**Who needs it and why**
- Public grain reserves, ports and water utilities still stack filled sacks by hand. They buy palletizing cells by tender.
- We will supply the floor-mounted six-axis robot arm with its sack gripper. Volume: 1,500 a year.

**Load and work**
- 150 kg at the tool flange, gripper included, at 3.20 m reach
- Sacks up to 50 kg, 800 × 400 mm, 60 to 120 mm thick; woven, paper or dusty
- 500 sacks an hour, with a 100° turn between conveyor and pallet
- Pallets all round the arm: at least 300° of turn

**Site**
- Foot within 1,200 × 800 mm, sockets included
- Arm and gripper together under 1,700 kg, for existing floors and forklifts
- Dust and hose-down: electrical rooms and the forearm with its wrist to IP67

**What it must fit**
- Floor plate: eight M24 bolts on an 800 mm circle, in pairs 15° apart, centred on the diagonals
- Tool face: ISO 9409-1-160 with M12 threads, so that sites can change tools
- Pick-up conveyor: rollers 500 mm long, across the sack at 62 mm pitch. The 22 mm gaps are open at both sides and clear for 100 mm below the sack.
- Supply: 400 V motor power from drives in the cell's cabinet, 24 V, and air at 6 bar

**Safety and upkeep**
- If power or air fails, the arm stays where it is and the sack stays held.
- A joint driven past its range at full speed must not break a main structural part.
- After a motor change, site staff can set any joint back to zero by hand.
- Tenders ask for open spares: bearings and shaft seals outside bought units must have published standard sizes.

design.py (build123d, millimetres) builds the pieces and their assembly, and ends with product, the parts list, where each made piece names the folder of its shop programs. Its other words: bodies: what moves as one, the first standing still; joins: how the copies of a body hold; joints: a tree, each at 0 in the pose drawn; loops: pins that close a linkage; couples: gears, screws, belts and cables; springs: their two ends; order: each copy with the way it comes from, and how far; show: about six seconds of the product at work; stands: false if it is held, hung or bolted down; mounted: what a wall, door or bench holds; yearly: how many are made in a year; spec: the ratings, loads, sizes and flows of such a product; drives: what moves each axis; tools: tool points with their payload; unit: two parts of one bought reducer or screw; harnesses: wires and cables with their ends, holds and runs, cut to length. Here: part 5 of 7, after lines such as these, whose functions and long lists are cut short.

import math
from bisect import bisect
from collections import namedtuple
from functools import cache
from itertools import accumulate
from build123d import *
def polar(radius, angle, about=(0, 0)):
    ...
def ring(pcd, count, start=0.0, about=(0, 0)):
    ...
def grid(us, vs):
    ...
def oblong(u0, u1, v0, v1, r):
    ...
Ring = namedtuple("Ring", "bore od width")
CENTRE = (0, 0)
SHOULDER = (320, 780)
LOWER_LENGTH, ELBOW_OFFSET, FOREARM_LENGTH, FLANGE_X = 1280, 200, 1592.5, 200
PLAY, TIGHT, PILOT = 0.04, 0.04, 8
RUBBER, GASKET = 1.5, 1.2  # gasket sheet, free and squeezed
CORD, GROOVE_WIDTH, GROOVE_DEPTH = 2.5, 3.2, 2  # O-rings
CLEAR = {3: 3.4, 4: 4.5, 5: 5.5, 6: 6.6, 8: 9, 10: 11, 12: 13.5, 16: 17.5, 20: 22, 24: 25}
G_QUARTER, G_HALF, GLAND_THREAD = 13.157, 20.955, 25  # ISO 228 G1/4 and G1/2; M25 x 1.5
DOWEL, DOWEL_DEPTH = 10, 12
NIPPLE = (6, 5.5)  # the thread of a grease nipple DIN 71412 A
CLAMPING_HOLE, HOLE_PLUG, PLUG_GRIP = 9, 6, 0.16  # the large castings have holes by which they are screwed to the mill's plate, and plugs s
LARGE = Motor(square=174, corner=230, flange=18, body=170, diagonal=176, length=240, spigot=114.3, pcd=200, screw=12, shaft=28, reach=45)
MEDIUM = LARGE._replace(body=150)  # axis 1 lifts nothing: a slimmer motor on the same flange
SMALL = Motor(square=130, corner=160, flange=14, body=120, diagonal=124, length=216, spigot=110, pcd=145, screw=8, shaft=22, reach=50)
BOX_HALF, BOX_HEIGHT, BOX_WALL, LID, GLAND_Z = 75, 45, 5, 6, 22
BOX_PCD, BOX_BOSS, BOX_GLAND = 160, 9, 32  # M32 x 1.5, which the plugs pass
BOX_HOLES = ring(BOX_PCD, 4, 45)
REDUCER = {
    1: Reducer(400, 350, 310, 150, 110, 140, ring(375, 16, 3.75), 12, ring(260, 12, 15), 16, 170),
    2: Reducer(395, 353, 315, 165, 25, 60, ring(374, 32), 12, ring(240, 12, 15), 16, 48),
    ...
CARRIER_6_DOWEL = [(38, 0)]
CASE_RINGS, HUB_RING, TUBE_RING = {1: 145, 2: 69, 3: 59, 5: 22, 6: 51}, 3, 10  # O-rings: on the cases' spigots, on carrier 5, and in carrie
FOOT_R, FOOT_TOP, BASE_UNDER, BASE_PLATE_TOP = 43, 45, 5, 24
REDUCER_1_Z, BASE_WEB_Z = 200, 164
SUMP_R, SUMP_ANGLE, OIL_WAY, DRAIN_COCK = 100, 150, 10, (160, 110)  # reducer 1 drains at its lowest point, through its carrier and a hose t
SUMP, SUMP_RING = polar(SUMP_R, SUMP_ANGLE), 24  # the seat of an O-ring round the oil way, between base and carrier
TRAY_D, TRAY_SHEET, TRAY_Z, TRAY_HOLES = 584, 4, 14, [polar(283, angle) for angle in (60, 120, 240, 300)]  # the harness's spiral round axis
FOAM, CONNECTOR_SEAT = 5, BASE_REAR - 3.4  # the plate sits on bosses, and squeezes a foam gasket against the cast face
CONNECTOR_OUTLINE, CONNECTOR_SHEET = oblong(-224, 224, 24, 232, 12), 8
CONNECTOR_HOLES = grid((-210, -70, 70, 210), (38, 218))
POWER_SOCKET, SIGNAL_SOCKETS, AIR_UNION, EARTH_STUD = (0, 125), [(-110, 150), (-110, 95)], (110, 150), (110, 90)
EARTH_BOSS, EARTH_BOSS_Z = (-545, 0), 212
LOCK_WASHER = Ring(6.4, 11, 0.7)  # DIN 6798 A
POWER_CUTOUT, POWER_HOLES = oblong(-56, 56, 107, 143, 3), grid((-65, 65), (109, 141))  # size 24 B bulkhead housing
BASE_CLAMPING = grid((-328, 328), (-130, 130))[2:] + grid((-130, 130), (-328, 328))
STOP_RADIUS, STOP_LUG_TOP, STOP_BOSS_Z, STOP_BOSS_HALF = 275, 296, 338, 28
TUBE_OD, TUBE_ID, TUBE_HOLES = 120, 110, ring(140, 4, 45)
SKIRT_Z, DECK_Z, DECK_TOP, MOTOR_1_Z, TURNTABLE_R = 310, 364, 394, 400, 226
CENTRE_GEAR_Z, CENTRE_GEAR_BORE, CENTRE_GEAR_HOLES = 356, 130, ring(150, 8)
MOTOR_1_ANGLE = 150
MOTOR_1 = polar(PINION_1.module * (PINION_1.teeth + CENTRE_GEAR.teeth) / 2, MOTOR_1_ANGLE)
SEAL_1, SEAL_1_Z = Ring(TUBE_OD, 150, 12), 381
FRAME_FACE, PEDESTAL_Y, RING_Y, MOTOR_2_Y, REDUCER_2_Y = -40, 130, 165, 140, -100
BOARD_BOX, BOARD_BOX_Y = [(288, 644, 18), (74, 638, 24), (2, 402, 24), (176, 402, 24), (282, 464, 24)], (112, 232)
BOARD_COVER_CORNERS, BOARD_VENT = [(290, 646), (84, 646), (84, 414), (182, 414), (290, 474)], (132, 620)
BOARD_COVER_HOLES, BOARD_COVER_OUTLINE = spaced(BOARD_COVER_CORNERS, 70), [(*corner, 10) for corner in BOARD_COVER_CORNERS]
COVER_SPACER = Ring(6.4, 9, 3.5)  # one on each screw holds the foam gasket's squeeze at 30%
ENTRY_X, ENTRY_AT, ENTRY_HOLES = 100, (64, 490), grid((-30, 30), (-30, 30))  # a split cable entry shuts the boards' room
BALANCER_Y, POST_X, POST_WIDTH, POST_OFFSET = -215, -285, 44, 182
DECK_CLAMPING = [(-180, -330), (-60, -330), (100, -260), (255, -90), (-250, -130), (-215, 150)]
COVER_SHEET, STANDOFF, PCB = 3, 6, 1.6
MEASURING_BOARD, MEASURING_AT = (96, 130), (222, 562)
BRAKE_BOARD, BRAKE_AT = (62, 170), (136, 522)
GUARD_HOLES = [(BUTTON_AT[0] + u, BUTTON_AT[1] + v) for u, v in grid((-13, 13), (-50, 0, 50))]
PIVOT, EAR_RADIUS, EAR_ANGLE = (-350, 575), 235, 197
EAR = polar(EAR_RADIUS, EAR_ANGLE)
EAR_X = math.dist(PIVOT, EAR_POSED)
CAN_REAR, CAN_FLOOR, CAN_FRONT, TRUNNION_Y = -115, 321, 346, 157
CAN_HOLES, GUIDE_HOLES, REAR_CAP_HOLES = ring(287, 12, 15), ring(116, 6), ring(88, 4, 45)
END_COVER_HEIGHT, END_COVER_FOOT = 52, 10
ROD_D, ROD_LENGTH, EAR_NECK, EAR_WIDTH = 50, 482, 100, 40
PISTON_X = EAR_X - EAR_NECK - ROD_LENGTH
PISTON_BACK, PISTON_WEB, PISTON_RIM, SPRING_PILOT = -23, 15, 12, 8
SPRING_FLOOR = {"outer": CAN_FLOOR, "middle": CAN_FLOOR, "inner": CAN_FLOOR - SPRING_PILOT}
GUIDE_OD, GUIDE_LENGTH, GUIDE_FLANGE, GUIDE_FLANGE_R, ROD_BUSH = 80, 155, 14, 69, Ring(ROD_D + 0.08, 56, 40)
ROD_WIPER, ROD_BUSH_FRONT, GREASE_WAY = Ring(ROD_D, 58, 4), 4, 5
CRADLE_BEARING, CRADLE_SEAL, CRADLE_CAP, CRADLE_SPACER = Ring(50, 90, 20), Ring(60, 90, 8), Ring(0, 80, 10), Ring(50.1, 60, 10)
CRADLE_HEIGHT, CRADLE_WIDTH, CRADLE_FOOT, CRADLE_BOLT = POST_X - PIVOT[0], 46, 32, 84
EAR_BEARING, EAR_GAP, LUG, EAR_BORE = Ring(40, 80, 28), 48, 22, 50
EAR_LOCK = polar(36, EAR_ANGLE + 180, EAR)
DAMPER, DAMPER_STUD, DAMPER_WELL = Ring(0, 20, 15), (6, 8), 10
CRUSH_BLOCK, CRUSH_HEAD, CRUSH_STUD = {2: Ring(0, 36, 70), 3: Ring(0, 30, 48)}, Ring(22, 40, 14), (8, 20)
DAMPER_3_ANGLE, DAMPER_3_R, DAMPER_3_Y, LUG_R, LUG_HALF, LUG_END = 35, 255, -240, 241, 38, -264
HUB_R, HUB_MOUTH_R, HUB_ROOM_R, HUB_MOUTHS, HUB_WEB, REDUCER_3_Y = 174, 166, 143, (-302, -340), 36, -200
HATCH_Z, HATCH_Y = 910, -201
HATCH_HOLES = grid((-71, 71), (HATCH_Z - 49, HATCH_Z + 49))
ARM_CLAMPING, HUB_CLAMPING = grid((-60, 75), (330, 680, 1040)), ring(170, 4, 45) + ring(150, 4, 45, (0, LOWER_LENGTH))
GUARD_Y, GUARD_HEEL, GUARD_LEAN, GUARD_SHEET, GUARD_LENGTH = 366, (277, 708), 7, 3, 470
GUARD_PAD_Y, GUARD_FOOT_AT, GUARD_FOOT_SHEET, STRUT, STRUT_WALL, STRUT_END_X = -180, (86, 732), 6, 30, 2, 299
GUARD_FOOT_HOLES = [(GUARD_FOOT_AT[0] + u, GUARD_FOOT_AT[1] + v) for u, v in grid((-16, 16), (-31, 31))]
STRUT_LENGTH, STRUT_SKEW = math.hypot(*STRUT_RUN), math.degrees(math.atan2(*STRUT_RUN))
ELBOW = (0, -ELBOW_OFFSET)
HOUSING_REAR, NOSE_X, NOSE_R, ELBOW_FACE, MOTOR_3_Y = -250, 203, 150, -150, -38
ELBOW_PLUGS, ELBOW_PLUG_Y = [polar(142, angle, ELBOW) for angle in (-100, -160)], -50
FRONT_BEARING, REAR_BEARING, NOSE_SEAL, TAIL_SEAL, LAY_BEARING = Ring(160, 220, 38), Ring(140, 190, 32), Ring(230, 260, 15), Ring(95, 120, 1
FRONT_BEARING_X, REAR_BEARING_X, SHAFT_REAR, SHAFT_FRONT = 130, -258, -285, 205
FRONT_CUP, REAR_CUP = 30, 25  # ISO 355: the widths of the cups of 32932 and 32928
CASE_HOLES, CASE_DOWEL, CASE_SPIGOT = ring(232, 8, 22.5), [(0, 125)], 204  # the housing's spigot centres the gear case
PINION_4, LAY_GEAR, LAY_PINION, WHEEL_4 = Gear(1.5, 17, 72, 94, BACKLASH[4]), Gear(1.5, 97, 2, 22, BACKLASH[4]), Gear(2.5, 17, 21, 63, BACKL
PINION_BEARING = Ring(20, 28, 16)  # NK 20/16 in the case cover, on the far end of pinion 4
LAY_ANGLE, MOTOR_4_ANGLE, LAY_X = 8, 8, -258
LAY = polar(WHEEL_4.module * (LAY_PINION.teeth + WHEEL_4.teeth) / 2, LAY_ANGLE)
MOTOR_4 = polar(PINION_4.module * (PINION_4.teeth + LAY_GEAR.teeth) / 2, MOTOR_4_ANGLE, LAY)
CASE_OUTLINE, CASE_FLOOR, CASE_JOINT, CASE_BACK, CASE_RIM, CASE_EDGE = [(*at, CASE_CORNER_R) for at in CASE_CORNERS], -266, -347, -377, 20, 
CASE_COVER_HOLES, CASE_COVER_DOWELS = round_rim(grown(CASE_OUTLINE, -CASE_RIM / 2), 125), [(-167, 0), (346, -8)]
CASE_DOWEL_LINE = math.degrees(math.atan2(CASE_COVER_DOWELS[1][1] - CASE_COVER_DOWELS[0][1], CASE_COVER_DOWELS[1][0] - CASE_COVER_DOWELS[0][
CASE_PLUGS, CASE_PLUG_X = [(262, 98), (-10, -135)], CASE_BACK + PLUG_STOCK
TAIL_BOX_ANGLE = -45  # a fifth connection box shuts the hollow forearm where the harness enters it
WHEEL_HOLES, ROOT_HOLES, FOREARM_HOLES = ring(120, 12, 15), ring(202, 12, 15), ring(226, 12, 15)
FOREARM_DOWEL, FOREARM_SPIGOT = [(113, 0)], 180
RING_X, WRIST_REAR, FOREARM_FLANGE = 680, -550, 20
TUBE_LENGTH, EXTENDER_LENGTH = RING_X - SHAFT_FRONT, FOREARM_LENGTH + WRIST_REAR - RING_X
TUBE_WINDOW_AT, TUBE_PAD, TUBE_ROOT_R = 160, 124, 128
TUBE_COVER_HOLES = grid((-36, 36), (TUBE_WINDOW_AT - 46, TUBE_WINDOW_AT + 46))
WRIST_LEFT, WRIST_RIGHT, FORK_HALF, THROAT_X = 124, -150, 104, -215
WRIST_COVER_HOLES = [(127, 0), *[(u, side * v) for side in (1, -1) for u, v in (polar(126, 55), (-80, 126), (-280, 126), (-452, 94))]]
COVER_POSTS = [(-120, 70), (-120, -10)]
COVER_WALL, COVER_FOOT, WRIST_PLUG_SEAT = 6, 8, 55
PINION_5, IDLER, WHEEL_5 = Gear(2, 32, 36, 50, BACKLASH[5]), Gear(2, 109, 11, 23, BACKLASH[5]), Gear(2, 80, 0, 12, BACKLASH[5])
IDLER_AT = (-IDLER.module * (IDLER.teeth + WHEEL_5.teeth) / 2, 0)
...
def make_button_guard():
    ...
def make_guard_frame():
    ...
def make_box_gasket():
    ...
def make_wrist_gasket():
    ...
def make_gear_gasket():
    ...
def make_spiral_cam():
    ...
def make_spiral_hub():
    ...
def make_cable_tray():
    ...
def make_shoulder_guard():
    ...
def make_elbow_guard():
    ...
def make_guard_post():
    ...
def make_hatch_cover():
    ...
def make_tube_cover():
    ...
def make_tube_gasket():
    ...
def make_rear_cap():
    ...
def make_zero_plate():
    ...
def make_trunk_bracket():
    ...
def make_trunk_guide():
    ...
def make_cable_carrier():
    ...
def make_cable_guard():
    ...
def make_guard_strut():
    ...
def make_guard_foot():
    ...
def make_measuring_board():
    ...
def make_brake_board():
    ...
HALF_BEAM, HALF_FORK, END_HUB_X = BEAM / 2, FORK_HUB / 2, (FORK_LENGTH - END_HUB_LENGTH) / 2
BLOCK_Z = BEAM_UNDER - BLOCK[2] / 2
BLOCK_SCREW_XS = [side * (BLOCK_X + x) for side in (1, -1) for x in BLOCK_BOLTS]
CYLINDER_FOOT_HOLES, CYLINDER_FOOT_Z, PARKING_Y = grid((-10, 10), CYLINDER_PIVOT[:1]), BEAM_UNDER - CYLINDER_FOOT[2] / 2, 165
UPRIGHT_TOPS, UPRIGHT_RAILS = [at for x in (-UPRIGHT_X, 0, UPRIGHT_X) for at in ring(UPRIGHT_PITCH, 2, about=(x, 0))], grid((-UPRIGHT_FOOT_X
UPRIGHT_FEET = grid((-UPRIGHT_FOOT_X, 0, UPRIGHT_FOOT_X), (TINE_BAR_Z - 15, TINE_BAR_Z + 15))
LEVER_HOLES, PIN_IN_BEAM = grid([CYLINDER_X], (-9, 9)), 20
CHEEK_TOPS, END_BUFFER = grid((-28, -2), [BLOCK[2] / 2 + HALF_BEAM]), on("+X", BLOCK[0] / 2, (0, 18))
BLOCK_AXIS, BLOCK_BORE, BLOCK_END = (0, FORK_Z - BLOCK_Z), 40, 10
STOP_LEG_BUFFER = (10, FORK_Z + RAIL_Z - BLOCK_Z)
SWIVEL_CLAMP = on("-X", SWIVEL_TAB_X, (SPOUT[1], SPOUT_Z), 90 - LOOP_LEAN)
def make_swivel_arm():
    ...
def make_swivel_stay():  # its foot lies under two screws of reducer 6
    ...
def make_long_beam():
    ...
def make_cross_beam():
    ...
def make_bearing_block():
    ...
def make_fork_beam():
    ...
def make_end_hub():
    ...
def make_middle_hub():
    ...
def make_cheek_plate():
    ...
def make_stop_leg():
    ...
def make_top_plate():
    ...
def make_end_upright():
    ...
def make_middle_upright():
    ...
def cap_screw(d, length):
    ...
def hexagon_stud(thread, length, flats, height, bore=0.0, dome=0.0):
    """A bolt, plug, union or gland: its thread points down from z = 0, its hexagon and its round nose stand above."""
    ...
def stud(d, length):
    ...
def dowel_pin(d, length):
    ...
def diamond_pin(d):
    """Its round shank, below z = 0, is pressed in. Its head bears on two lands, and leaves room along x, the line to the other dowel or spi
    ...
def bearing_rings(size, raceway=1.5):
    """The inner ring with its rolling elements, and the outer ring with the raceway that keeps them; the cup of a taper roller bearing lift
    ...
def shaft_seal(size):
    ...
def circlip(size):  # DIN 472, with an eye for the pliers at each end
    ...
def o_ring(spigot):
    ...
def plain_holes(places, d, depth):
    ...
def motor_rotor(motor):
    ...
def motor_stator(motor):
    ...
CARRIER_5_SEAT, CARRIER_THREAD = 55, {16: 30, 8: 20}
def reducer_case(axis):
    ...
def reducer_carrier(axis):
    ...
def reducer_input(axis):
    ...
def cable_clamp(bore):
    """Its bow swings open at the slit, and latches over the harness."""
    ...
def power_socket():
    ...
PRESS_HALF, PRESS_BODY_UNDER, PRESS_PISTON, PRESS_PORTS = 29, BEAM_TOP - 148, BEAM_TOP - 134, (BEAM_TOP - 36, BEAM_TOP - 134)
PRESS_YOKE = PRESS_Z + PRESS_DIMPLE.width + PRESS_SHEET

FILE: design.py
def press_cylinder():
    with BuildPart() as part:
        add(slab("Z", oblong(-PRESS_HALF, PRESS_HALF, -124, 124, 5), BEAM_TOP, BEAM_TOP - 22))
        add(slab("Z", oblong(-PRESS_HALF, PRESS_HALF, -74, 74, 5), BEAM_TOP, PRESS_BODY_UNDER))
        high = PRESS_PISTON + 20 + PRESS_STROKE
        add(turned([(0, PRESS_BODY_UNDER), (10.05, PRESS_BODY_UNDER), (10.05, PRESS_PISTON), (25, PRESS_PISTON), (25, high), (0, high)]), mode=Mode.SUBTRACT)
        plain_holes(each("-Z", PRESS_BODY_UNDER, grid([0], (-50, 50))), 25.1, 145)
        plain_holes(each("+Z", BEAM_TOP, PRESS_MOUNT), 8, 19)
    return part.part


def press_slide():
    face = PRESS_YOKE
    with BuildPart() as part:
        add(slab("Z", oblong(-PRESS_HALF, PRESS_HALF, -74, 74, 5), face, face + 20))
        add(turned([(0, face + 10), (10, face + 10), (10, PRESS_PISTON), (24.95, PRESS_PISTON), (24.95, PRESS_PISTON + 20), (0, PRESS_PISTON + 20)]))
        for y in (-50, 50):
            add(boss("Z", (0, y), 12.5, face + 10, PRESS_BODY_UNDER + 44))
        plain_holes(each("-Z", face, PRESS_HOLES), 8, 17)
    return part.part


ADAPTER_PROFILE = [(0, -ADAPTER_HEIGHT - 6), (easy(ADAPTER_SPIGOT), -ADAPTER_HEIGHT - 6, 1), (easy(ADAPTER_SPIGOT), -ADAPTER_HEIGHT), (ADAPTER_R, -ADAPTER_HEIGHT, 1), (ADAPTER_R, ADAPTER_FOOT - ADAPTER_HEIGHT),
                   (ADAPTER_NECK / 2, ADAPTER_FOOT - ADAPTER_HEIGHT), (ADAPTER_NECK / 2, SWIVEL_TOP + 0.1), (SWIVEL_R - 6, SWIVEL_TOP + 0.1), (SWIVEL_R - 6, -ADAPTER_FLANGE), (ADAPTER_R, -ADAPTER_FLANGE),
                   (ADAPTER_R, 0, 1), (easy(FLANGE_RECESS), 0), (easy(FLANGE_RECESS), 6, 1), (0, 6)]
STAY_SEATS = [radial("Z", z, STAY_R, STAY_ANGLE) for z in STAY_SCREW_ZS]
ADAPTER_THREADS, SWIVEL_THREADS = (each("-Z", -ADAPTER_HEIGHT, FLANGE_HOLES[::2]), 12, 24), (STAY_SEATS + each("-Z", SWIVEL_ARM_Z + BRACKET_SHEET, SWIVEL_ARM_HOLES), 6, 16)


def swivel_shaft():  # its robot side is ISO 9409-1-160
    with BuildPart() as part:
        add(turned(ADAPTER_PROFILE))
        plain_holes(each("+Z", 0, FLANGE_HOLES[1::2]), CLEAR[12], ADAPTER_FLANGE)
        plain_holes(each("-Z", -ADAPTER_HEIGHT, FLANGE_HOLES[1::2]), 22, ADAPTER_FOOT)
        plain_holes(each("+Z", 0, FLANGE_HOLES[:1]) + each("-Z", -ADAPTER_HEIGHT, ADAPTER_DOWEL), 12, DOWEL_DEPTH + 1)
        plain_holes(*ADAPTER_THREADS)
    return part.part


def swivel_ring():
    half, reach, height = SWIVEL_BLOCK
    with BuildPart() as part:
        add(turned([(0, ADAPTER_FOOT - ADAPTER_HEIGHT + 0.1), (SWIVEL_R, ADAPTER_FOOT - ADAPTER_HEIGHT + 0.1, 4), (SWIVEL_R, SWIVEL_TOP), (0, SWIVEL_TOP)]))
        add(slab("Z", oblong(-half, half, 0, reach, 3), SWIVEL_TOP, SWIVEL_TOP - height))
        add(slab("Z", oblong(0, STAY_R, -STAY_HALF, STAY_HALF, 2), SWIVEL_TOP, STAY_END), rotation=(0, 0, STAY_ANGLE))
        plain_holes([on("+Z", 0)], ADAPTER_NECK + 0.08, ADAPTER_HEIGHT)
        plain_holes(each("+Z", SWIVEL_TOP, FLANGE_HOLES[3:4]), 22, height)
        plain_holes(*SWIVEL_THREADS)
    return part.part


UNIT_HALF, UNIT_HEIGHT, UNIT_FOOT, MANIFOLD_TOP = 30, 56, 5, 31
VALVE_XS, VALVE_INLET_X = [VALVE_X + 30 * k - 8 for k in (-1, 0, 1)], VALVE_X + 56


def valve_terminal():
    """Three valves with their solenoids lie across a manifold, between an end plate and the supply block with its two silencers."""
    with BuildPart() as part:
        add(flat_piece(Blank(UNIT_FOOT, oblong(VALVE_X - 72, VALVE_X + 72, -50, 50, 6), [], [(CLEAR[6], VALVE_HOLES)])))
        add(slab("Z", oblong(VALVE_X - 66, VALVE_INLET_X, -UNIT_HALF, UNIT_HALF, 2), UNIT_FOOT, MANIFOLD_TOP))
        add(slab("Z", oblong(VALVE_X - 68, VALVE_X - 54, -UNIT_HALF, UNIT_HALF, 3), UNIT_FOOT, UNIT_HEIGHT - 12, 0, 2))
        add(slab("Z", oblong(VALVE_INLET_X - 16, VALVE_INLET_X + 14, -UNIT_HALF, UNIT_HALF, 3), UNIT_FOOT, UNIT_HEIGHT - 6, 0, 2))
        for x in VALVE_XS:
            add(slab("Z", oblong(x - 13, x + 13, -40, 22, 2), MANIFOLD_TOP, UNIT_HEIGHT - 3, 0, 1.5))
            add(slab("Y", oblong(x - 11, x + 11, MANIFOLD_TOP + 2, UNIT_HEIGHT, 4), 22, 52, 0, 2))
            add(boss("Y", (x, 44), 6, 52, 58))
        for y in (-15, 15):
            add(turned([(0, 0), (6, 0), (6, 6), (10, 6), (10, 36, 3), (0, 36)]).moved(on("+X", VALVE_INLET_X + 14, (y, 22))))
    return part.part


def regulator():
    """It lies on its side: bonnet and fluted knob outward, the valve's cap inward, and the gauge to the front."""
    axis = on("-X", REGULATOR_X, (0, UNIT_HEIGHT - 25))
    with BuildPart() as part:
        add(flat_piece(Blank(UNIT_FOOT, oblong(REGULATOR_X - 48, REGULATOR_X + 48, -50, 50, 6), [], [(CLEAR[6], REGULATOR_HOLES)])))
        add(slab("Z", oblong(REGULATOR_X - 28, REGULATOR_X + 28, -UNIT_HALF, UNIT_HALF, 6), UNIT_FOOT, UNIT_HEIGHT, 0, 3))
        add(turned([(0, -54), (19, -54, 5), (19, -28), (24, 28), (17, 52), (17, 58), (0, 58)]).moved(axis))
        with BuildSketch(Plane(axis).offset(58)):
            Circle(24)
            with PolarLocations(25, 12):
                Circle(3.5, mode=Mode.SUBTRACT)
        extrude(amount=36)
        add(turned([(0, 0), (8, 0), (8, 6), (21, 6, 2), (21, 28, 1), (18, 28), (18, 25), (0, 25)]).moved(on("+Y", UNIT_HALF, (REGULATOR_X, UNIT_HEIGHT - 23))))
    return part.part


def rubber_buffer():
    r, stud_r = BUFFER.od / 2, BUFFER_STUD[0] / 2
    return turned_piece([(0, -BUFFER_STUD[1]), (stud_r, -BUFFER_STUD[1], 0.6), (stud_r, 0), (r, 0), (r, 4), (r - 3, BUFFER.width, 3), (0, BUFFER.width)])


# ---------------------------------------------------------------- Places of units and screws

MOTORS = {1: FRAME * on("+Z", MOTOR_1_Z, MOTOR_1, MOTOR_1_ANGLE + 180), 2: FRAME * on("+Y", MOTOR_2_Y, SHOULDER, 180), 3: UPPER * on("+Y", MOTOR_3_Y, ELBOW),
          4: UPPER * on("+X", HOUSING_REAR, MOTOR_4, -90), 5: WRIST * on("+Y", MOTOR_5_Y, MOTOR_5, 180), 6: TILT * on("-X", REDUCER_6_X - REDUCER[6].length)}
CASES = {1: FRAME * on("+Z", REDUCER_1_Z), 2: FRAME * on("+Y", REDUCER_2_Y, SHOULDER), 3: UPPER * on("+Y", REDUCER_3_Y, ELBOW), 5: WRIST * on("-Y", REDUCER_5_Y), 6: TILT * on("-X", REDUCER_6_X)}
CARRIERS = {1: BASE * on("+Z", REDUCER_1_Z), 2: LOWER * on("+Y", REDUCER_2_Y), 3: LOWER * on("+Y", REDUCER_3_Y, (0, LOWER_LENGTH)), 5: TILT * on("-Y", REDUCER_5_Y), 6: GRIPPER * Pos(0, 0, FLANGE_THICK)}
BOXES = [MOTORS[axis] * Pos(0, 0, LARGE.length + GASKET) for axis in (1, 2, 3, 4)] + [UPPER * on("-X", CASE_BACK - GASKET, turn=TAIL_BOX_ANGLE)]
FLANGE = GRIPPER * on("-Z", FLANGE_THICK)
CONNECTORS = BASE * on("+X", CONNECTOR_SEAT - CONNECTOR_SHEET)
BOARDS = FRAME * on("-Y", BOARD_BOX_Y[1] + COVER_SPACER.width + COVER_SHEET)
ZEROS, ENTRY = [FRAME * ZERO_SEATS[0], BASE * ZERO_SEATS[1]], FRAME * ENTRY_SEAT
SHAFT, TUBE, EXTENDER = (UPPER * on("+X", x) for x in (SHAFT_REAR, SHAFT_FRONT, RING_X))
GLANDS = [box * GLAND_SEAT for box in BOXES]
GUIDE, CAN_END = BALANCER * on("+X", CAN_FRONT), BALANCER * on("-X", CAN_REAR)
CENTRE_GEAR_PLACE = FRAME * on("+Z", CENTRE_GEAR_Z, turn=MOTOR_1_ANGLE)
WHEEL_4_PLACE = UPPER * on("-X", REAR_BEARING_X)
LAYSHAFT_TURN = LAY_ANGLE + 180 + 180 / LAY_PINION.teeth + LAY_ANGLE * WHEEL_4.teeth / LAY_PINION.teeth
BLOCKS = [side * Pos(end * BLOCK_X, BEAM_Y, BLOCK_Z) * Rot(0, 0, 90 - 90 * end) for side in SIDES for end in (1, -1)]
EARTHS = [CONNECTORS * on("+Z", CONNECTOR_SHEET, EARTH_STUD, 180), BASE * on("-Z", EARTH_BOSS_Z, EARTH_BOSS)]
REAR_PINS, ROD_PINS = ([cylinder * on("+X", -grip / 2, (y, 0), 90) for cylinder in CYLINDERS] for y, grip in ((0, REAR_CLEVIS), (CYLINDER_LENGTH, ROD_CLEVIS)))
HOLE_PLUGS = {"base": [BASE * place for place in each("+Z", BASE_PLATE_TOP, BASE_CLAMPING)], "frame": [FRAME * place for place in each("+Z", DECK_TOP, DECK_CLAMPING)],
              "lower arm": [LOWER * on(way, y, (x, z)) * Pos(0, 0, -3) for x, z in ARM_CLAMPING for way, y in zip(("-Y", "+Y"), arm_sides(z))]}
PLUG_SEATS = [(link, seat) for link, seats in HOLE_PLUGS.items() for seat in seats]
PARKING_PINS = grid(CROSS_X[::3], [PARKING_Y])
GRIPPER_TOP = GRIPPER * Pos(0, 0, -ADAPTER_HEIGHT)
SWIVEL_ARM, STAY = GRIPPER * Pos(0, 0, SWIVEL_ARM_Z), GRIPPER * on("-Z", STAY_Z, turn=STAY_ANGLE)
MAST, HARNESS_COVER = FRAME * FRAME_BRACKET, WRIST * on("+Y", WRIST_LEFT + GASKET)
COIL_GUARDS = [link * on("-Y", y) for link, y in zip((FRAME, UPPER), COIL_GUARD_YS)]
STOPS = {axis: [link * seat for seat in CRUSH_SEATS[axis]] for axis, link in ((2, LOWER), (3, UPPER))}
NIPPLES = [GUIDE * GREASE_SEAT, *[block * on("+X", BLOCK[0] / 2, BLOCK_AXIS) for block in BLOCKS]]
CARRIER_PLACE = TILT * on("+Y", JOURNAL_Y + JOURNAL_LENGTH, polar(CARRIER_R, CARRIER_ANGLE), CARRIER_ANGLE + 180)
CLAMPS = {
    "Trunk clamp": [BASE * BASE_CLAMP, MAST * MAST_CLAMP, *[MAST * MAST_FOOT * clamp for clamp in GUIDE_CLAMPS], BASE * TRAY_CLAMP],
    "Arm clamp": [FRAME * DECK_CLAMP, FRAME * GUARD_CLAMPS[0], *[LOWER * clamp for clamp in (HUB_CLAMPS[0], HATCH_CLAMP, HUB_CLAMPS[1])], *[UPPER * clamp for clamp in (GUARD_CLAMPS[1], LUG_CLAMP, *NOSE_CLAMPS)]],
    "Tail clamp": [UPPER * CASE_CLAMP],
    "Wrist clamp": [WRIST * WRIST_CLAMP],
    "Loop clamp": [WRIST * LOOP_CLAMP],
    "Conduit clamp": [WRIST * CONDUIT_CLAMP, HARNESS_COVER * COVER_CLAMP, SWIVEL_ARM * SWIVEL_CLAMP],
}


def heads(frame, way, level, points):
    return [frame * place for place in each(way, level, points)]


def case_heads(axis):
    return heads(CASES[axis], "-Z", REDUCER[axis].flange_from, REDUCER[axis].case_holes)


def motor_heads(*axes):
    return [place for axis in axes for motor in [LARGE if axis < 5 else SMALL] for place in heads(MOTORS[axis], "+Z", motor.flange, ring(motor.pcd, 4, 45))]


def box_heads(boxes):
    return [place for box in boxes for place in heads(box, "+Z", BOX_HEIGHT + GASKET + LID, BOX_HOLES)]


def clamp_heads(clamps, brackets=()):
    return [place for clamp in clamps for place in clamp_screws(clamp, CLAMP_FOOT)] + [place for bracket in brackets for place in bracket_screws(bracket, BRACKET_SHEET)]


def fork_heads(way, level, points):
    return [place for fork in FORKS for place in heads(fork, way, level, points)]


def block_heads(side, level, points):
    """Places on each bearing block that look outward (1) or inward (-1)."""
    return [place for k, block in enumerate(BLOCKS) for way in [side * (-1) ** k] for place in heads(block, "+Y" if way > 0 else "-Y", way * level, points)]


def block_plates(side):
    return [block * on("-Y", (CHEEK_SHEET + side * (-1) ** k * (BLOCK[1] + CHEEK_SHEET)) / 2) for k, block in enumerate(BLOCKS)]


SCREWS = {  # ISO 4762: thread, length, places. Class 12.9 at the reducers; all take threadlocker, which also seals the holes that go through.
    "Base bolt": (16, 60, heads(BASE, "-Z", BASE_WEB_Z, REDUCER[1].carrier_holes)),

    "Tube screw": (6, 16, heads(BASE, "-Z", BASE_WEB_Z - TUBE_FLANGE, TUBE_HOLES)),
    "Connector screw": (6, 16, heads(CONNECTORS, "-Z", 0, CONNECTOR_HOLES)),
    "Socket screw": (4, 10, heads(CONNECTORS, "-Z", -5, POWER_HOLES)),
    "Earth screw": (6, 8, [earth * Pos(0, 0, LOCK_WASHER.width) for earth in EARTHS]),
    "Base clamp screw": (6, 16, clamp_heads(CLAMPS["Trunk clamp"][:1])),
    "Stop pin screw": (8, 25, [FRAME * STOP_SCREW_SEAT]),
    "Reducer 1 screw": (12, 50, case_heads(1)),
    "Centre gear screw": (8, 25, heads(CENTRE_GEAR_PLACE, "+Z", 10, CENTRE_GEAR_HOLES)),
    "Reducer 2 screw": (12, 60, case_heads(2)),
    "Frame motor screw": (12, 35, motor_heads(1, 2)),
    "Frame lid screw": (5, 60, box_heads(BOXES[:2])),
    "Frame clamp screw": (6, 16, clamp_heads(CLAMPS["Arm clamp"][:1], [MAST])),
    "Tab screw": (5, 16, clamp_heads(CLAMPS["Trunk clamp"][1:2])),
    "Trunk guide screw": (5, 10, clamp_heads(CLAMPS["Trunk clamp"][2:3]) + heads(MAST, "-X", CLAMP_HEIGHT, TRUNK_GUIDE_HOLES)),
    "Spiral cam screw": (5, 30, clamp_heads(CLAMPS["Trunk clamp"][3:4])),
    "Spiral hub screw": (5, 45, heads(MAST * MAST_FOOT, "+Z", BRACKET_SHEET + 2 * SPIRAL_PLATE, [SPIRAL_HUB_HOLE])),
    "Tray clamp screw": (5, 10, clamp_heads(CLAMPS["Trunk clamp"][4:])),
    "Tray screw": (6, 12, heads(BASE, "-Z", TRAY_Z - TRAY_SHEET, TRAY_HOLES)),
    "Coil clamp screw": (6, 12, clamp_heads(CLAMPS["Arm clamp"][1::4])),
    "Shoulder guard screw": (8, 20, heads(COIL_GUARDS[0], "+Z", COIL_GUARD_SHEET, SHOULDER_GUARD_HOLES)),
    "Elbow guard screw": (8, 150, heads(COIL_GUARDS[1], "+Z", COIL_GUARD_SHEET, ELBOW_GUARD_HOLES)),
    "Board cover screw": (6, 16, heads(BOARDS, "-Z", 0, BOARD_COVER_HOLES)),
    "Board screw": (3, 6, heads(BOARDS, "+Z", STANDOFF + PCB, STANDOFFS)),
    "Guard screw": (3, 6, heads(BOARDS, "-Z", -GASKET - GUARD_FRAME.thickness, GUARD_HOLES)),
    "Zero plate screw": (4, 8, [place for seat in ZEROS for place in zero_screws(seat, ZERO_PLATE.thickness)]),
    "Entry screw": (5, 25, heads(ENTRY, "+Z", CABLE_ENTRY.thickness, ENTRY_HOLES)),
    "Cradle bolt": (16, 60, [place for cradle in CRADLES for place in heads(cradle, "-X", CRADLE_HEIGHT - CRADLE_FOOT, CRADLE_BOLTS)]),
    "Guide screw": (10, 30, heads(GUIDE, "+Z", GUIDE_FLANGE, GUIDE_HOLES)),
    "End cover screw": (6, 25, heads(CAN_END, "+Z", END_COVER_FOOT, CAN_HOLES)),
    "Rear cap screw": (6, 12, heads(CAN_END, "+Z", END_COVER_HEIGHT + COVER_SHEET, REAR_CAP_HOLES)),
    "Piston bolt": (20, 50, heads(BALANCER, "-X", PISTON_X - PISTON_WEB, [CENTRE])),
    "Shoulder bolt": (16, 60, heads(CARRIERS[2], "-Z", -HUB_WEB, REDUCER[2].carrier_holes)),
    "Elbow bolt": (16, 60, heads(CARRIERS[3], "-Z", -HUB_WEB, REDUCER[3].carrier_holes)),
    "Ear lock screw": (8, 16, heads(LOWER, "-Y", EAR_OUTSIDE - EAR_SHAFT_HEAD, [EAR_LOCK])),
    "Arm clamp screw": (6, 16, clamp_heads(CLAMPS["Arm clamp"][2:5])),
    "Hatch screw": (6, 12, heads(LOWER, "+Y", HATCH_Y + COVER_SHEET, HATCH_HOLES)),
    "Guard foot screw": (8, 16, heads(LOWER, "+Y", GUARD_PAD_Y + GUARD_FOOT_SHEET, GUARD_FOOT_HOLES)),
    "Reducer 3 screw": (12, 50, case_heads(3)),
    "Gear case screw": (12, 35, heads(UPPER, "-X", CASE_FLOOR, CASE_HOLES)),
    "Case cover screw": (8, 30, heads(UPPER, "-X", CASE_JOINT - 15, CASE_COVER_HOLES)),
    "Housing motor screw": (12, 35, motor_heads(3, 4)),
    "Housing lid screw": (5, 60, box_heads(BOXES[2:4])),
    "Tail lid screw": (5, 65, box_heads(BOXES[4:])),
    "Housing clamp screw": (6, 16, clamp_heads(CLAMPS["Arm clamp"][6:] + CLAMPS["Tail clamp"])),
    "Wheel screw": (10, 40, heads(WHEEL_4_PLACE, "+Z", WHEEL_SEAT, WHEEL_HOLES)),
    "Root screw": (12, 40, heads(SHAFT, "-Z", ROOT_BACK, ROOT_HOLES)),
    "Extender screw": (12, 40, heads(EXTENDER, "+Z", FOREARM_FLANGE, FOREARM_HOLES)),
    "Wrist screw": (12, 40, heads(EXTENDER, "-Z", EXTENDER_LENGTH - FOREARM_FLANGE, FOREARM_HOLES)),
    "Tube cover screw": (5, 12, heads(TUBE, "+X", TUBE_PAD + GASKET + COVER_SHEET, TUBE_COVER_HOLES)),
    "Reducer 5 screw": (8, 30, heads(CASES[5], "+Z", REDUCER[5].flange_to, REDUCER[5].case_holes)),
    "Motor 5 screw": (8, 25, motor_heads(5)),
    "Wrist clamp screw": (6, 16, clamp_heads(CLAMPS["Wrist clamp"] + CLAMPS["Loop clamp"] + CLAMPS["Conduit clamp"][:1])),
    "Gear cover screw": (6, 20, heads(WRIST, "-Y", WRIST_RIGHT - GASKET - COVER_FOOT, WRIST_COVER_HOLES)),
    "Harness cover screw": (6, 20, heads(WRIST, "+Y", WRIST_LEFT + GASKET + COVER_FOOT, WRIST_COVER_HOLES + COVER_POSTS)),
    "Cover clamp screw": (6, 16, clamp_heads(CLAMPS["Conduit clamp"][1:2])),
    "Tilt bolt": (10, 70, heads(CARRIERS[5], "+Z", CARRIER_5_SEAT, REDUCER[5].carrier_holes)),
    "Journal screw": (6, 55, [TILT * on("+Y", JOURNAL_Y + JOURNAL_LENGTH + CABLE_CARRIER.sheet * (k < 2), at) for k, at in enumerate(JOURNAL_HOLES)]),
    "Reducer 6 screw": (8, 35, [place * Pos(0, 0, STAY_SHEET * any((place.position - hole.position).length < 1 for hole in heads(STAY, "+Z", 0, STAY_HOLES))) for place in case_heads(6)]),
    "Motor 6 screw": (8, 25, motor_heads(6)),
    "Flange screw": (8, 35, heads(FLANGE, "+Z", FLANGE_SEAT, REDUCER[6].carrier_holes)),
    "Adapter screw": (12, 35, heads(GRIPPER, "-Z", -ADAPTER_FLANGE, FLANGE_HOLES[1::2])),
    "Stay screw": (6, 16, [GRIPPER * seat * Pos(0, 0, STAY_SHEET) for seat in STAY_SEATS]),
    "Swivel arm screw": (6, 16, heads(SWIVEL_ARM, "-Z", 0, SWIVEL_ARM_HOLES)),
    "Swivel clamp screw": (5, 10, clamp_heads(CLAMPS["Conduit clamp"][2:])),
    "Gripper screw": (12, 35, heads(GRIPPER, "-Z", BEAM_TOP, FLANGE_HOLES[::2])),
    "Top plate screw": (10, 35, heads(GRIPPER_TOP, "+Z", 0, TOP_HOLES)),
    "Cross beam screw": (10, 55, [place for side in SIDES for place in heads(side, "+Y", BEAM_Y + HALF_BEAM, grid(CROSS_X, [BEAM_TOP - HALF_BEAM]))]),
    "Block screw": (8, 55, heads(GRIPPER, "+Z", BEAM_TOP, grid(BLOCK_SCREW_XS, (-BEAM_Y, BEAM_Y)))),
    "Cylinder foot screw": (8, 55, [place for side in SIDES for place in heads(side * Pos(CYLINDER_X, 0, 0), "+Z", BEAM_TOP, CYLINDER_FOOT_HOLES)]),
    "Parking pin screw": (10, 55, heads(GRIPPER, "-Z", BEAM_UNDER, PARKING_PINS)),
    "Press mount screw": (8, 30, heads(GRIPPER_TOP, "+Z", 0, PRESS_MOUNT)),
    "Valve screw": (6, 16, heads(GRIPPER_TOP, "+Z", UNIT_FOOT, VALVE_HOLES + REGULATOR_HOLES)),
    "Cheek screw": (8, 20, block_heads(1, BLOCK[1] / 2 + CHEEK_SHEET, BLOCK_EYES + CHEEK_TOPS)),
    "Stop leg screw": (8, 20, block_heads(-1, BLOCK[1] / 2 + CHEEK_SHEET, BLOCK_EYES)),
    "Rail screw": (8, 30, fork_heads("+Y", HALF_FORK + UPRIGHT_SHEET, UPRIGHT_RAILS)),
    "Tine bar screw": (8, 25, fork_heads("-Y", HALF_FORK, UPRIGHT_FEET)),
    "Lever screw": (8, 80, fork_heads("+Z", HALF_FORK, LEVER_HOLES)),
}


def screws(name):
    d, length, places = SCREWS[name]
    return copies(cap_screw(d, length), places)


def copies(piece, places):
    return [place * piece for place in places]


if __name__ == "__main__":
    large_stator, small_stator, large_rotor, small_rotor = motor_stator(LARGE), motor_stator(SMALL), motor_rotor(LARGE), motor_rotor(SMALL)
    front_rings, rear_rings = ([bearing_rings(size, 0)[0], bearing_rings(size._replace(width=cup), 0)[1]] for size, cup in ((FRONT_BEARING, FRONT_CUP), (REAR_BEARING, REAR_CUP)))
    lay_rings, idler_rings, tilt_rings, cradle_rings, ear_rings = (bearing_rings(size) for size in (LAY_BEARING, IDLER_BEARING, TILT_BEARING, CRADLE_BEARING, EAR_BEARING))
    lay_places = [UPPER * on("-X", x, LAY) for x in (LAY_X, CASE_JOINT)]
    cradle_places = [cradle * on("+Y", TRUNNION_Y + CRADLE_SPACER.width) for cradle in CRADLES]
    idler_place, ear_place = WRIST * on("-Y", WRIST_RIGHT - IDLER_SPACER.width, IDLER_AT), LOWER * on("+Y", BALANCER_Y - EAR_BEARING.width / 2, EAR)
    pivot_bush = turned_piece([(PIVOT_BUSH.bore / 2, -2.8), (16, -2.8), (16, 0), (PIVOT_BUSH.od / 2, 0), (PIVOT_BUSH.od / 2, PIVOT_BUSH.width, 0.5), (PIVOT_BUSH.bore / 2, PIVOT_BUSH.width)])
    damper = turned_piece([(0, -DAMPER_STUD[1]), (DAMPER_STUD[0] / 2, -DAMPER_STUD[1], 0.6), (DAMPER_STUD[0] / 2, 0), (DAMPER.od / 2, 0), (DAMPER.od / 2, 3), (DAMPER.od / 4, DAMPER.width), (0, DAMPER.width)])
    dowel_places = [*heads(UPPER, "+X", HOUSING_REAR - DOWEL_DEPTH, CASE_DOWEL), *heads(UPPER, "+X", CASE_JOINT - DOWEL_DEPTH, CASE_COVER_DOWELS[:1]),
                    *heads(UPPER, "+X", RING_X - DOWEL_DEPTH, FOREARM_DOWEL), *heads(WRIST, "+X", WRIST_REAR - DOWEL_DEPTH, FOREARM_DOWEL), *heads(FLANGE, "+Z", -DOWEL_DEPTH, CARRIER_6_DOWEL)]
    small_plugs = [*heads(UPPER, "+Y", ELBOW_PLUG_Y, ELBOW_PLUGS), *heads(UPPER, "-X", CASE_PLUG_X, CASE_PLUGS), *heads(WRIST, "-Y", WRIST_RIGHT - GASKET - WRIST_PLUG_SEAT, WRIST_PLUGS), *[CASES[6] * seat for seat in CASE_6_PLUGS]]
    assembly = Compound(children=[
        BASE * make_base(),  # Base-1
        BASE * Pos(0, 0, BASE_WEB_Z) * make_sealing_tube(),  # Sealing tube-1
        BASE * Pos(0, 0, BASE_WEB_Z) * make_protection_tube(),  # Protection tube-1
        BASE * Pos(0, 0, TRAY_Z - TRAY_SHEET) * make_cable_tray(),  # Cable tray-1
        CONNECTORS * make_connector_plate(),  # Connector plate-1
        CONNECTORS * Pos(0, 0, CONNECTOR_SHEET) * make_connector_gasket(),  # Connector gasket-1
        CONNECTORS * power_socket(),  # Power socket-1
        *copies(hexagon_stud(GLAND_THREAD, 12, 30, 5, dome=20), heads(CONNECTORS, "-Z", 0, SIGNAL_SOCKETS)),  # Signal socket
        CONNECTORS * on("-Z", 0, AIR_UNION) * hexagon_stud(G_QUARTER, 12, 22, 7, 8, 18),  # Air union-1
        BASE * on("-Z", BASE_WEB_Z, SUMP) * hexagon_stud(G_QUARTER, 10, 17, 6, 7, 10),  # Drain nipple-1
        CONNECTORS * on("-Z", 0, DRAIN_COCK) * hexagon_stud(G_QUARTER, 12, 22, 7, dome=18),  # Drain cock-1
        *copies(turned_piece(ring_profile(LOCK_WASHER, 0.1)), EARTHS),  # Earth lock washer
        FRAME * make_frame(),  # Frame-1
        FRAME * on("-Z", STOP_BOSS_Z, (STOP_RADIUS, 0)) * make_stop_pin(),  # Stop pin-1
        *copies(make_zero_plate(), ZEROS),  # Zero plate
        ENTRY * flat_piece(CABLE_ENTRY),  # Cable entry-1
        FRAME * on("+Z", SEAL_1_Z) * shaft_seal(SEAL_1),  # Axis 1 seal-1
        CASES[1] * reducer_case(1),  # Reducer 1 case-1
        CARRIERS[1] * reducer_carrier(1),  # Reducer 1 carrier-1
        CASES[1] * Rot(0, 0, MOTOR_1_ANGLE) * reducer_input(1),  # Reducer 1 input-1
        CENTRE_GEAR_PLACE * make_centre_gear(),  # Centre gear-1
        FRAME * on("+Z", MOTOR_1_Z - LARGE.reach, MOTOR_1, MOTOR_1_ANGLE) * make_pinion_1(),  # Pinion 1-1
        CASES[2] * reducer_case(2),  # Reducer 2 case-1
        CARRIERS[2] * reducer_carrier(2),  # Reducer 2 carrier-1
        CASES[2] * reducer_input(2),  # Reducer 2 input-1
        CASES[3] * reducer_case(3),  # Reducer 3 case-1
        CARRIERS[3] * reducer_carrier(3),  # Reducer 3 carrier-1
        CASES[3] * reducer_input(3),  # Reducer 3 input-1
        CASES[5] * reducer_case(5),  # Reducer 5 case-1
        CARRIERS[5] * reducer_carrier(5),  # Reducer 5 carrier-1
        CASES[5] * reducer_input(5),  # Reducer 5 input-1
        CASES[6] * reducer_case(6),  # Reducer 6 case-1
        CARRIERS[6] * reducer_carrier(6),  # Reducer 6 carrier-1
        CASES[6] * reducer_input(6),  # Reducer 6 input-1
        MOTORS[1] * motor_stator(MEDIUM),  # Medium motor-1
        MOTORS[1] * motor_rotor(MEDIUM),  # Medium rotor-1
        *[MOTORS[axis] * large_stator for axis in (2, 3, 4)],  # Large motor
        *[MOTORS[axis] * large_rotor for axis in (2, 3, 4)],  # Large rotor
        *[MOTORS[axis] * small_stator for axis in (5, 6)],  # Small motor
        *[MOTORS[axis] * small_rotor for axis in (5, 6)],  # Small rotor
        *copies(o_ring(LARGE.spigot), [MOTORS[axis] * Pos(0, 0, -PILOT / 2) for axis in (1, 2, 3, 4)]),  # Large O-ring
        *copies(o_ring(SMALL.spigot), [MOTORS[axis] * Pos(0, 0, -PILOT / 2) for axis in (5, 6)]),  # Small O-ring
        CASES[1] * Pos(0, 0, CASE_RINGS[1]) * o_ring(REDUCER[1].body),  # Reducer 1 O-ring-1
        CASES[2] * Pos(0, 0, CASE_RINGS[2]) * o_ring(REDUCER[2].body),  # Reducer 2 O-ring-1
        CASES[3] * Pos(0, 0, CASE_RINGS[3]) * o_ring(REDUCER[3].body),  # Reducer 3 O-ring-1
        CASES[5] * Pos(0, 0, CASE_RINGS[5]) * o_ring(REDUCER[5].body),  # Reducer 5 O-ring-1
        CARRIERS[5] * Pos(0, 0, HUB_RING) * o_ring(REDUCER[5].hub),  # Hub O-ring-1
        CASES[6] * Pos(0, 0, CASE_RINGS[6]) * o_ring(REDUCER[6].body),  # Reducer 6 O-ring-1
        BASE * on("+Z", REDUCER_1_Z - GROOVE_DEPTH / 2, SUMP) * o_ring(SUMP_RING - 2 * (CORD - GROOVE_DEPTH)),  # Drain O-ring-1
        *copies(o_ring(FOREARM_SPIGOT), [EXTENDER * Pos(0, 0, z) for z in EXTENDER_RINGS]),  # Extender O-ring
        TILT * on("+Y", JOURNAL_Y + JOURNAL_RING) * o_ring(TILT_BEARING.bore),  # Journal O-ring-1
        CARRIERS[1] * Pos(0, 0, TUBE_RING) * o_ring(TUBE_OD),  # Tube O-ring-1
        *copies(make_connection_box(), BOXES),  # Connection box
        *copies(make_box_gasket(), [box * Pos(0, 0, z) for z in (-GASKET, BOX_HEIGHT) for box in BOXES]),  # Box gasket
        *copies(make_box_lid(), [box * Pos(0, 0, BOX_HEIGHT + GASKET) for box in BOXES]),  # Box lid
        *copies(hexagon_stud(BOX_GLAND, 10, 36, 14, 14.6, 12), GLANDS[:4]),  # Gland
        GLANDS[4] * hexagon_stud(BOX_GLAND, 10, 36, 14, CLAMP_BORE["Tail clamp"], 12),  # Tail gland-1
        TUBE * TUBE_GLAND * hexagon_stud(CONDUIT_THREAD, 10, 38, 10, CONDUIT, 12),  # Conduit fitting-1
        BOARDS * make_board_cover(),  # Board cover-1
        BOARDS * Pos(0, 0, COVER_SHEET) * make_board_gasket(),  # Board gasket-1
        *copies(turned_piece(ring_profile(COVER_SPACER, 0.1)), heads(BOARDS, "+Z", COVER_SHEET, BOARD_COVER_HOLES)),  # Cover spacer
        BOARDS * on("-Z", 0, BOARD_VENT) * hexagon_stud(G_QUARTER, 8, 22, 4, dome=5),  # Vent-1
        BOARDS * Pos(0, 0, -RUBBER) * make_button_guard(),  # Button guard-1
        BOARDS * Pos(0, 0, -GASKET - GUARD_FRAME.thickness) * make_guard_frame(),  # Guard frame-1

        *copies(turned_piece(ring_profile(Ring(3, 4.2, STANDOFF), 0.1)), heads(BOARDS, "+Z", 0, STANDOFFS)),  # Standoff
        BOARDS * Pos(*MEASURING_AT, STANDOFF) * make_measuring_board(),  # Measuring board-1
        BOARDS * Pos(*BRAKE_AT, STANDOFF) * make_brake_board(),  # Brake board-1
        *copies(hexagon_stud(G_HALF, 12, 26, 8), [FRAME * place for place in TURNTABLE_PLUGS + RING_PLUGS] + [BASE * DRAIN_SEAT]),  # Large oil plug
        *copies(hexagon_stud(G_QUARTER, 8, 18, 6), small_plugs),  # Small oil plug
        *copies(stud(CLAMPING_HOLE + PLUG_GRIP, HOLE_PLUG), [seat for _, seat in PLUG_SEATS]),  # Hole plug
        *copies(make_crush_block(2), STOPS[2]),  # Crush block 2
        *copies(make_crush_block(3), STOPS[3]),  # Crush block 3
        *copies(stud(*CRUSH_STUD), [seat * Pos(0, 0, CRUSH_STUD[1] / 2) for seat in STOPS[2] + STOPS[3]]),  # Block stud
        *copies(damper, [seat * Pos(0, 0, CRUSH_BLOCK[axis].width - DAMPER_WELL) for axis, seats in STOPS.items() for seat in seats]),  # Damper
        BALANCER * make_balancer_housing(),  # Balancer housing-1
        GUIDE * make_guide_sleeve(),  # Guide sleeve-1
        GUIDE * Pos(0, 0, WIPER_SEAT) * turned_piece(ring_profile(ROD_WIPER)),  # Rod wiper-1
        *copies(hexagon_stud(*NIPPLE, 7, 4, dome=9), NIPPLES),  # Grease nipple
        *copies(turned_piece(ring_profile(ROD_BUSH)), [GUIDE * Pos(0, 0, z) for z in (ROD_BUSH_SEAT, GUIDE_REAR)]),  # Rod bush
        CAN_END * make_end_cover(),  # End cover-1
        CAN_END * Pos(0, 0, END_COVER_HEIGHT) * make_rear_cap(),  # Rear cap-1
        BALANCER * on("-X", SPRING_FLOOR["outer"]) * make_outer_spring(),  # Outer spring-1
        BALANCER * on("-X", SPRING_FLOOR["middle"]) * make_middle_spring(),  # Middle spring-1
        BALANCER * on("-X", SPRING_FLOOR["inner"]) * make_inner_spring(),  # Inner spring-1
        BALANCER * on("+X", PISTON_X) * make_piston(),  # Piston-1
        BALANCER * on("+X", PISTON_X) * make_pull_rod(),  # Pull rod-1
        BALANCER * on("+X", EAR_X - EAR_NECK + 30) * stud(24, 60),  # Ear stud-1
        BALANCER * Pos(EAR_X, 0, 0) * make_link_ear(),  # Link ear-1
        ear_place * ear_rings[0],  # Ear bearing inner-1
        ear_place * ear_rings[1],  # Ear bearing outer-1
        ear_place * Pos(0, 0, EAR_BEARING.width) * make_ear_spacer(),  # Ear spacer-1
        LOWER * on("-Y", EAR_OUTSIDE, EAR, EAR_ANGLE + 180) * make_ear_shaft(),  # Ear shaft-1
        *copies(make_cradle_bracket(), CRADLES),  # Cradle bracket
        *copies(cradle_rings[0], cradle_places),  # Cradle bearing inner
        *copies(cradle_rings[1], cradle_places),  # Cradle bearing outer
        *copies(make_cradle_spacer(), [cradle * on("+Y", TRUNNION_Y) for cradle in CRADLES]),  # Cradle spacer
        *copies(shaft_seal(CRADLE_SEAL), [place * Rot(180, 0, 0) for place in cradle_places]),  # Cradle seal
        *copies(turned_piece(ring_profile(CRADLE_CAP)), [cradle * on("-Y", CRADLE_INSIDE + CRADLE_WIDTH) for cradle in CRADLES]),  # Cradle cap
        LOWER * make_lower_arm(),  # Lower arm-1
        LOWER * on("-Y", HATCH_Y + COVER_SHEET) * make_hatch_cover(),  # Hatch cover-1
        LOWER * on("+Y", GUARD_Y, GUARD_HEEL, GUARD_LEAN) * make_cable_guard(),  # Cable guard-1
        LOWER * on("+Y", GUARD_PAD_Y + GUARD_FOOT_SHEET, GUARD_FOOT_AT) * Rot(0, STRUT_SKEW, 0) * make_guard_strut(),  # Guard strut-1
        LOWER * on("-Y", GUARD_PAD_Y + GUARD_FOOT_SHEET) * make_guard_foot(),  # Guard foot-1
        UPPER * make_arm_housing(),  # Arm housing-1
        UPPER * make_gear_case(),  # Gear case-1
        UPPER * make_case_cover(),  # Case cover-1
        *copies(dowel_pin(DOWEL, 2 * DOWEL_DEPTH), dowel_places),  # Dowel
        UPPER * on("-X", CASE_JOINT, CASE_COVER_DOWELS[1], CASE_DOWEL_LINE) * diamond_pin(DOWEL),  # Cover dowel-1
        UPPER * on("+X", FRONT_BEARING_X) * front_rings[0],  # Front bearing inner-1
        UPPER * on("+X", FRONT_BEARING_X) * front_rings[1],  # Front bearing outer-1
        UPPER * on("+X", REAR_BEARING_X) * rear_rings[0],  # Rear bearing inner-1
        UPPER * on("-X", REAR_BEARING_X + REAR_BEARING.width) * rear_rings[1],  # Rear bearing outer-1
        UPPER * on("+X", NOSE_X - NOSE_SEAL.width) * shaft_seal(NOSE_SEAL),  # Nose seal-1
        UPPER * on("-X", CASE_JOINT - 8) * shaft_seal(TAIL_SEAL),  # Tail seal-1
        SHAFT * make_axis_4_shaft(),  # Axis 4 shaft-1
        WHEEL_4_PLACE * make_bearing_shim(),  # Bearing shim-1
        WHEEL_4_PLACE * make_wheel_4(),  # Wheel 4-1
        UPPER * on("-X", SHAFT_REAR) * make_tail_sleeve(),  # Tail sleeve-1
        UPPER * on("-X", LAY_X, LAY, LAYSHAFT_TURN) * make_layshaft(),  # Layshaft-1
        UPPER * on("-X", LAY_X - LAY_PINION.end, LAY, MOTOR_4_ANGLE) * make_lay_gear(),  # Lay gear-1
        *copies(lay_rings[0], lay_places),  # Lay bearing inner
        *copies(lay_rings[1], lay_places),  # Lay bearing outer
        UPPER * on("-X", HOUSING_REAR, MOTOR_4, MOTOR_4_ANGLE) * make_pinion_4(),  # Pinion 4-1
        UPPER * on("-X", CASE_JOINT, MOTOR_4) * turned_piece(ring_profile(PINION_BEARING)),  # Pinion bearing-1
        TUBE * make_forearm_tube(),  # Forearm tube-1
        TUBE * on("+X", TUBE_PAD) * make_tube_gasket(),  # Tube gasket-1
        TUBE * on("+X", TUBE_PAD + GASKET) * make_tube_cover(),  # Tube cover-1
        EXTENDER * make_arm_extender(),  # Arm extender-1
        WRIST * make_wrist_housing(),  # Wrist housing-1
        WRIST * on("+Y", WRIST_LEFT) * make_wrist_gasket(),  # Wrist gasket-1
        HARNESS_COVER * make_harness_cover(),  # Harness cover-1
        WRIST * on("-Y", WRIST_RIGHT) * make_gear_gasket(),  # Gear gasket-1
        WRIST * on("-Y", WRIST_RIGHT - GASKET) * make_gear_cover(),  # Gear cover-1
        WRIST * on("-Y", GEARS_5_Y + PINION_5.start + 1, MOTOR_5) * make_pinion_5(),  # Pinion 5-1
        WRIST * on("-Y", GEARS_5_Y + IDLER.start, IDLER_AT) * make_idler(),  # Idler-1
        WRIST * on("-Y", WRIST_RIGHT, IDLER_AT) * make_idler_axle(),  # Idler axle-1
        WRIST * on("-Y", WRIST_RIGHT, IDLER_AT) * make_idler_spacer(),  # Idler spacer-1
        idler_place * idler_rings[0],  # Idler bearing inner-1
        idler_place * idler_rings[1],  # Idler bearing outer-1
        idler_place * Pos(0, 0, IDLER_BEARING.width) * circlip(IDLER_CIRCLIP),  # Idler circlip-1
        WRIST * on("-Y", GEARS_5_Y, turn=WHEEL_5_TURN) * make_wheel_5(),  # Wheel 5-1
        TILT * make_tilt_housing(),  # Tilt housing-1
        TILT * on("+Y", JOURNAL_Y) * make_journal(),  # Journal-1
        CARRIER_PLACE * make_cable_carrier(),  # Cable carrier-1
        WRIST * on("-Y", WRIST_LEFT) * tilt_rings[0],  # Tilt bearing inner-1
        WRIST * on("-Y", WRIST_LEFT) * tilt_rings[1],  # Tilt bearing outer-1
        WRIST * on("-Y", TILT_SEAL_Y + TILT_SEAL.width) * shaft_seal(TILT_SEAL),  # Tilt seal-1
        FLANGE * make_tool_flange(),  # Tool flange-1
        MAST * make_trunk_bracket(),  # Trunk bracket-1
        MAST * MAST_FOOT * make_trunk_guide(),  # Trunk guide-1
        MAST * MAST_FOOT * Pos(0, 0, BRACKET_SHEET) * make_spiral_cam(),  # Spiral cam-1
        MAST * MAST_FOOT * Pos(0, 0, BRACKET_SHEET + SPIRAL_PLATE) * make_spiral_hub(),  # Spiral hub-1
        COIL_GUARDS[0] * make_shoulder_guard(),  # Shoulder guard-1
        COIL_GUARDS[1] * make_elbow_guard(),  # Elbow guard-1
        UPPER * on("-Y", LUG_END - GUARD_POST[2] / 2, GUARD_POST_AT, DAMPER_3_ANGLE) * make_guard_post(),  # Guard post-1
        *copies(cable_clamp(CLAMP_BORE["Trunk clamp"]), CLAMPS["Trunk clamp"]),  # Trunk clamp
        *copies(cable_clamp(CLAMP_BORE["Arm clamp"]), CLAMPS["Arm clamp"]),  # Arm clamp
        *copies(cable_clamp(CLAMP_BORE["Wrist clamp"]), CLAMPS["Wrist clamp"]),  # Wrist clamp
        *copies(cable_clamp(CLAMP_BORE["Loop clamp"]), CLAMPS["Loop clamp"]),  # Loop clamp
        *copies(cable_clamp(CLAMP_BORE["Tail clamp"]), CLAMPS["Tail clamp"]),  # Tail clamp
        *copies(cable_clamp(CLAMP_BORE["Conduit clamp"]), CLAMPS["Conduit clamp"]),  # Conduit clamp
        GRIPPER * swivel_shaft(),  # Adapter-1
        GRIPPER * swivel_ring(),  # Swivel ring-1
        STAY * make_swivel_stay(),  # Swivel stay-1
        SWIVEL_ARM * make_swivel_arm(),  # Swivel arm-1
        *copies(diamond_pin(12), [GRIPPER * on("+Z", 0, FLANGE_HOLES[0]), GRIPPER_TOP * on("-Z", 0, ADAPTER_DOWEL[0], ADAPTER_DOWEL_ANGLE)]),  # Flange dowel
        GRIPPER * Pos(0, 0, BEAM_TOP) * make_top_plate(),  # Top plate-1
        *copies(make_long_beam(), [side * Pos(0, BEAM_Y, BEAM_TOP - HALF_BEAM) for side in SIDES]),  # Long beam
        *copies(make_cross_beam(), [GRIPPER * Pos(x, 0, BEAM_TOP - HALF_BEAM) * Rot(0, 0, 180 * (x == -CYLINDER_X)) for x in CROSS_X]),  # Cross beam
        *copies(make_parking_pin(), heads(GRIPPER, "+Z", BEAM_TOP, PARKING_PINS)),  # Parking pin
        *copies(make_bearing_block(), BLOCKS),  # Bearing block
        *copies(make_cheek_plate(), block_plates(1)),  # Cheek plate
        *copies(make_stop_leg(), block_plates(-1)),  # Stop leg
        *copies(rubber_buffer(), [block * END_BUFFER for block in BLOCKS] + block_heads(1, -BLOCK[1] / 2, [STOP_LEG_BUFFER])),  # Buffer
        *copies(pivot_bush, [block * on("+X", -BLOCK[0] / 2, (0, FORK_Z - BLOCK_Z)) for block in BLOCKS]),  # Pivot bush
        *copies(make_fork_beam(), FORKS),  # Fork beam
        *copies(make_end_hub(), [fork * Rot(0, turn, 0) * Pos(END_HUB_X, 0, 0) for fork in FORKS for turn in (0, 180)]),  # End hub
        *copies(make_middle_hub(), FORKS),  # Middle hub
        *copies(dowel_pin(*PIVOT_PIN), [fork * Rot(0, 0, turn) * on("+X", FORK_LENGTH / 2 - PIN_IN_BEAM) for fork in FORKS for turn in (0, 180)]),  # Pivot pin
        *copies(make_end_upright(), [fork * place for fork in FORKS for place in (on("-Y", HALF_FORK + UPRIGHT_SHEET), on("+Y", HALF_FORK, turn=180))]),  # End upright
        *copies(make_middle_upright(), fork_heads("-Y", HALF_FORK + UPRIGHT_SHEET, [CENTRE])),  # Middle upright
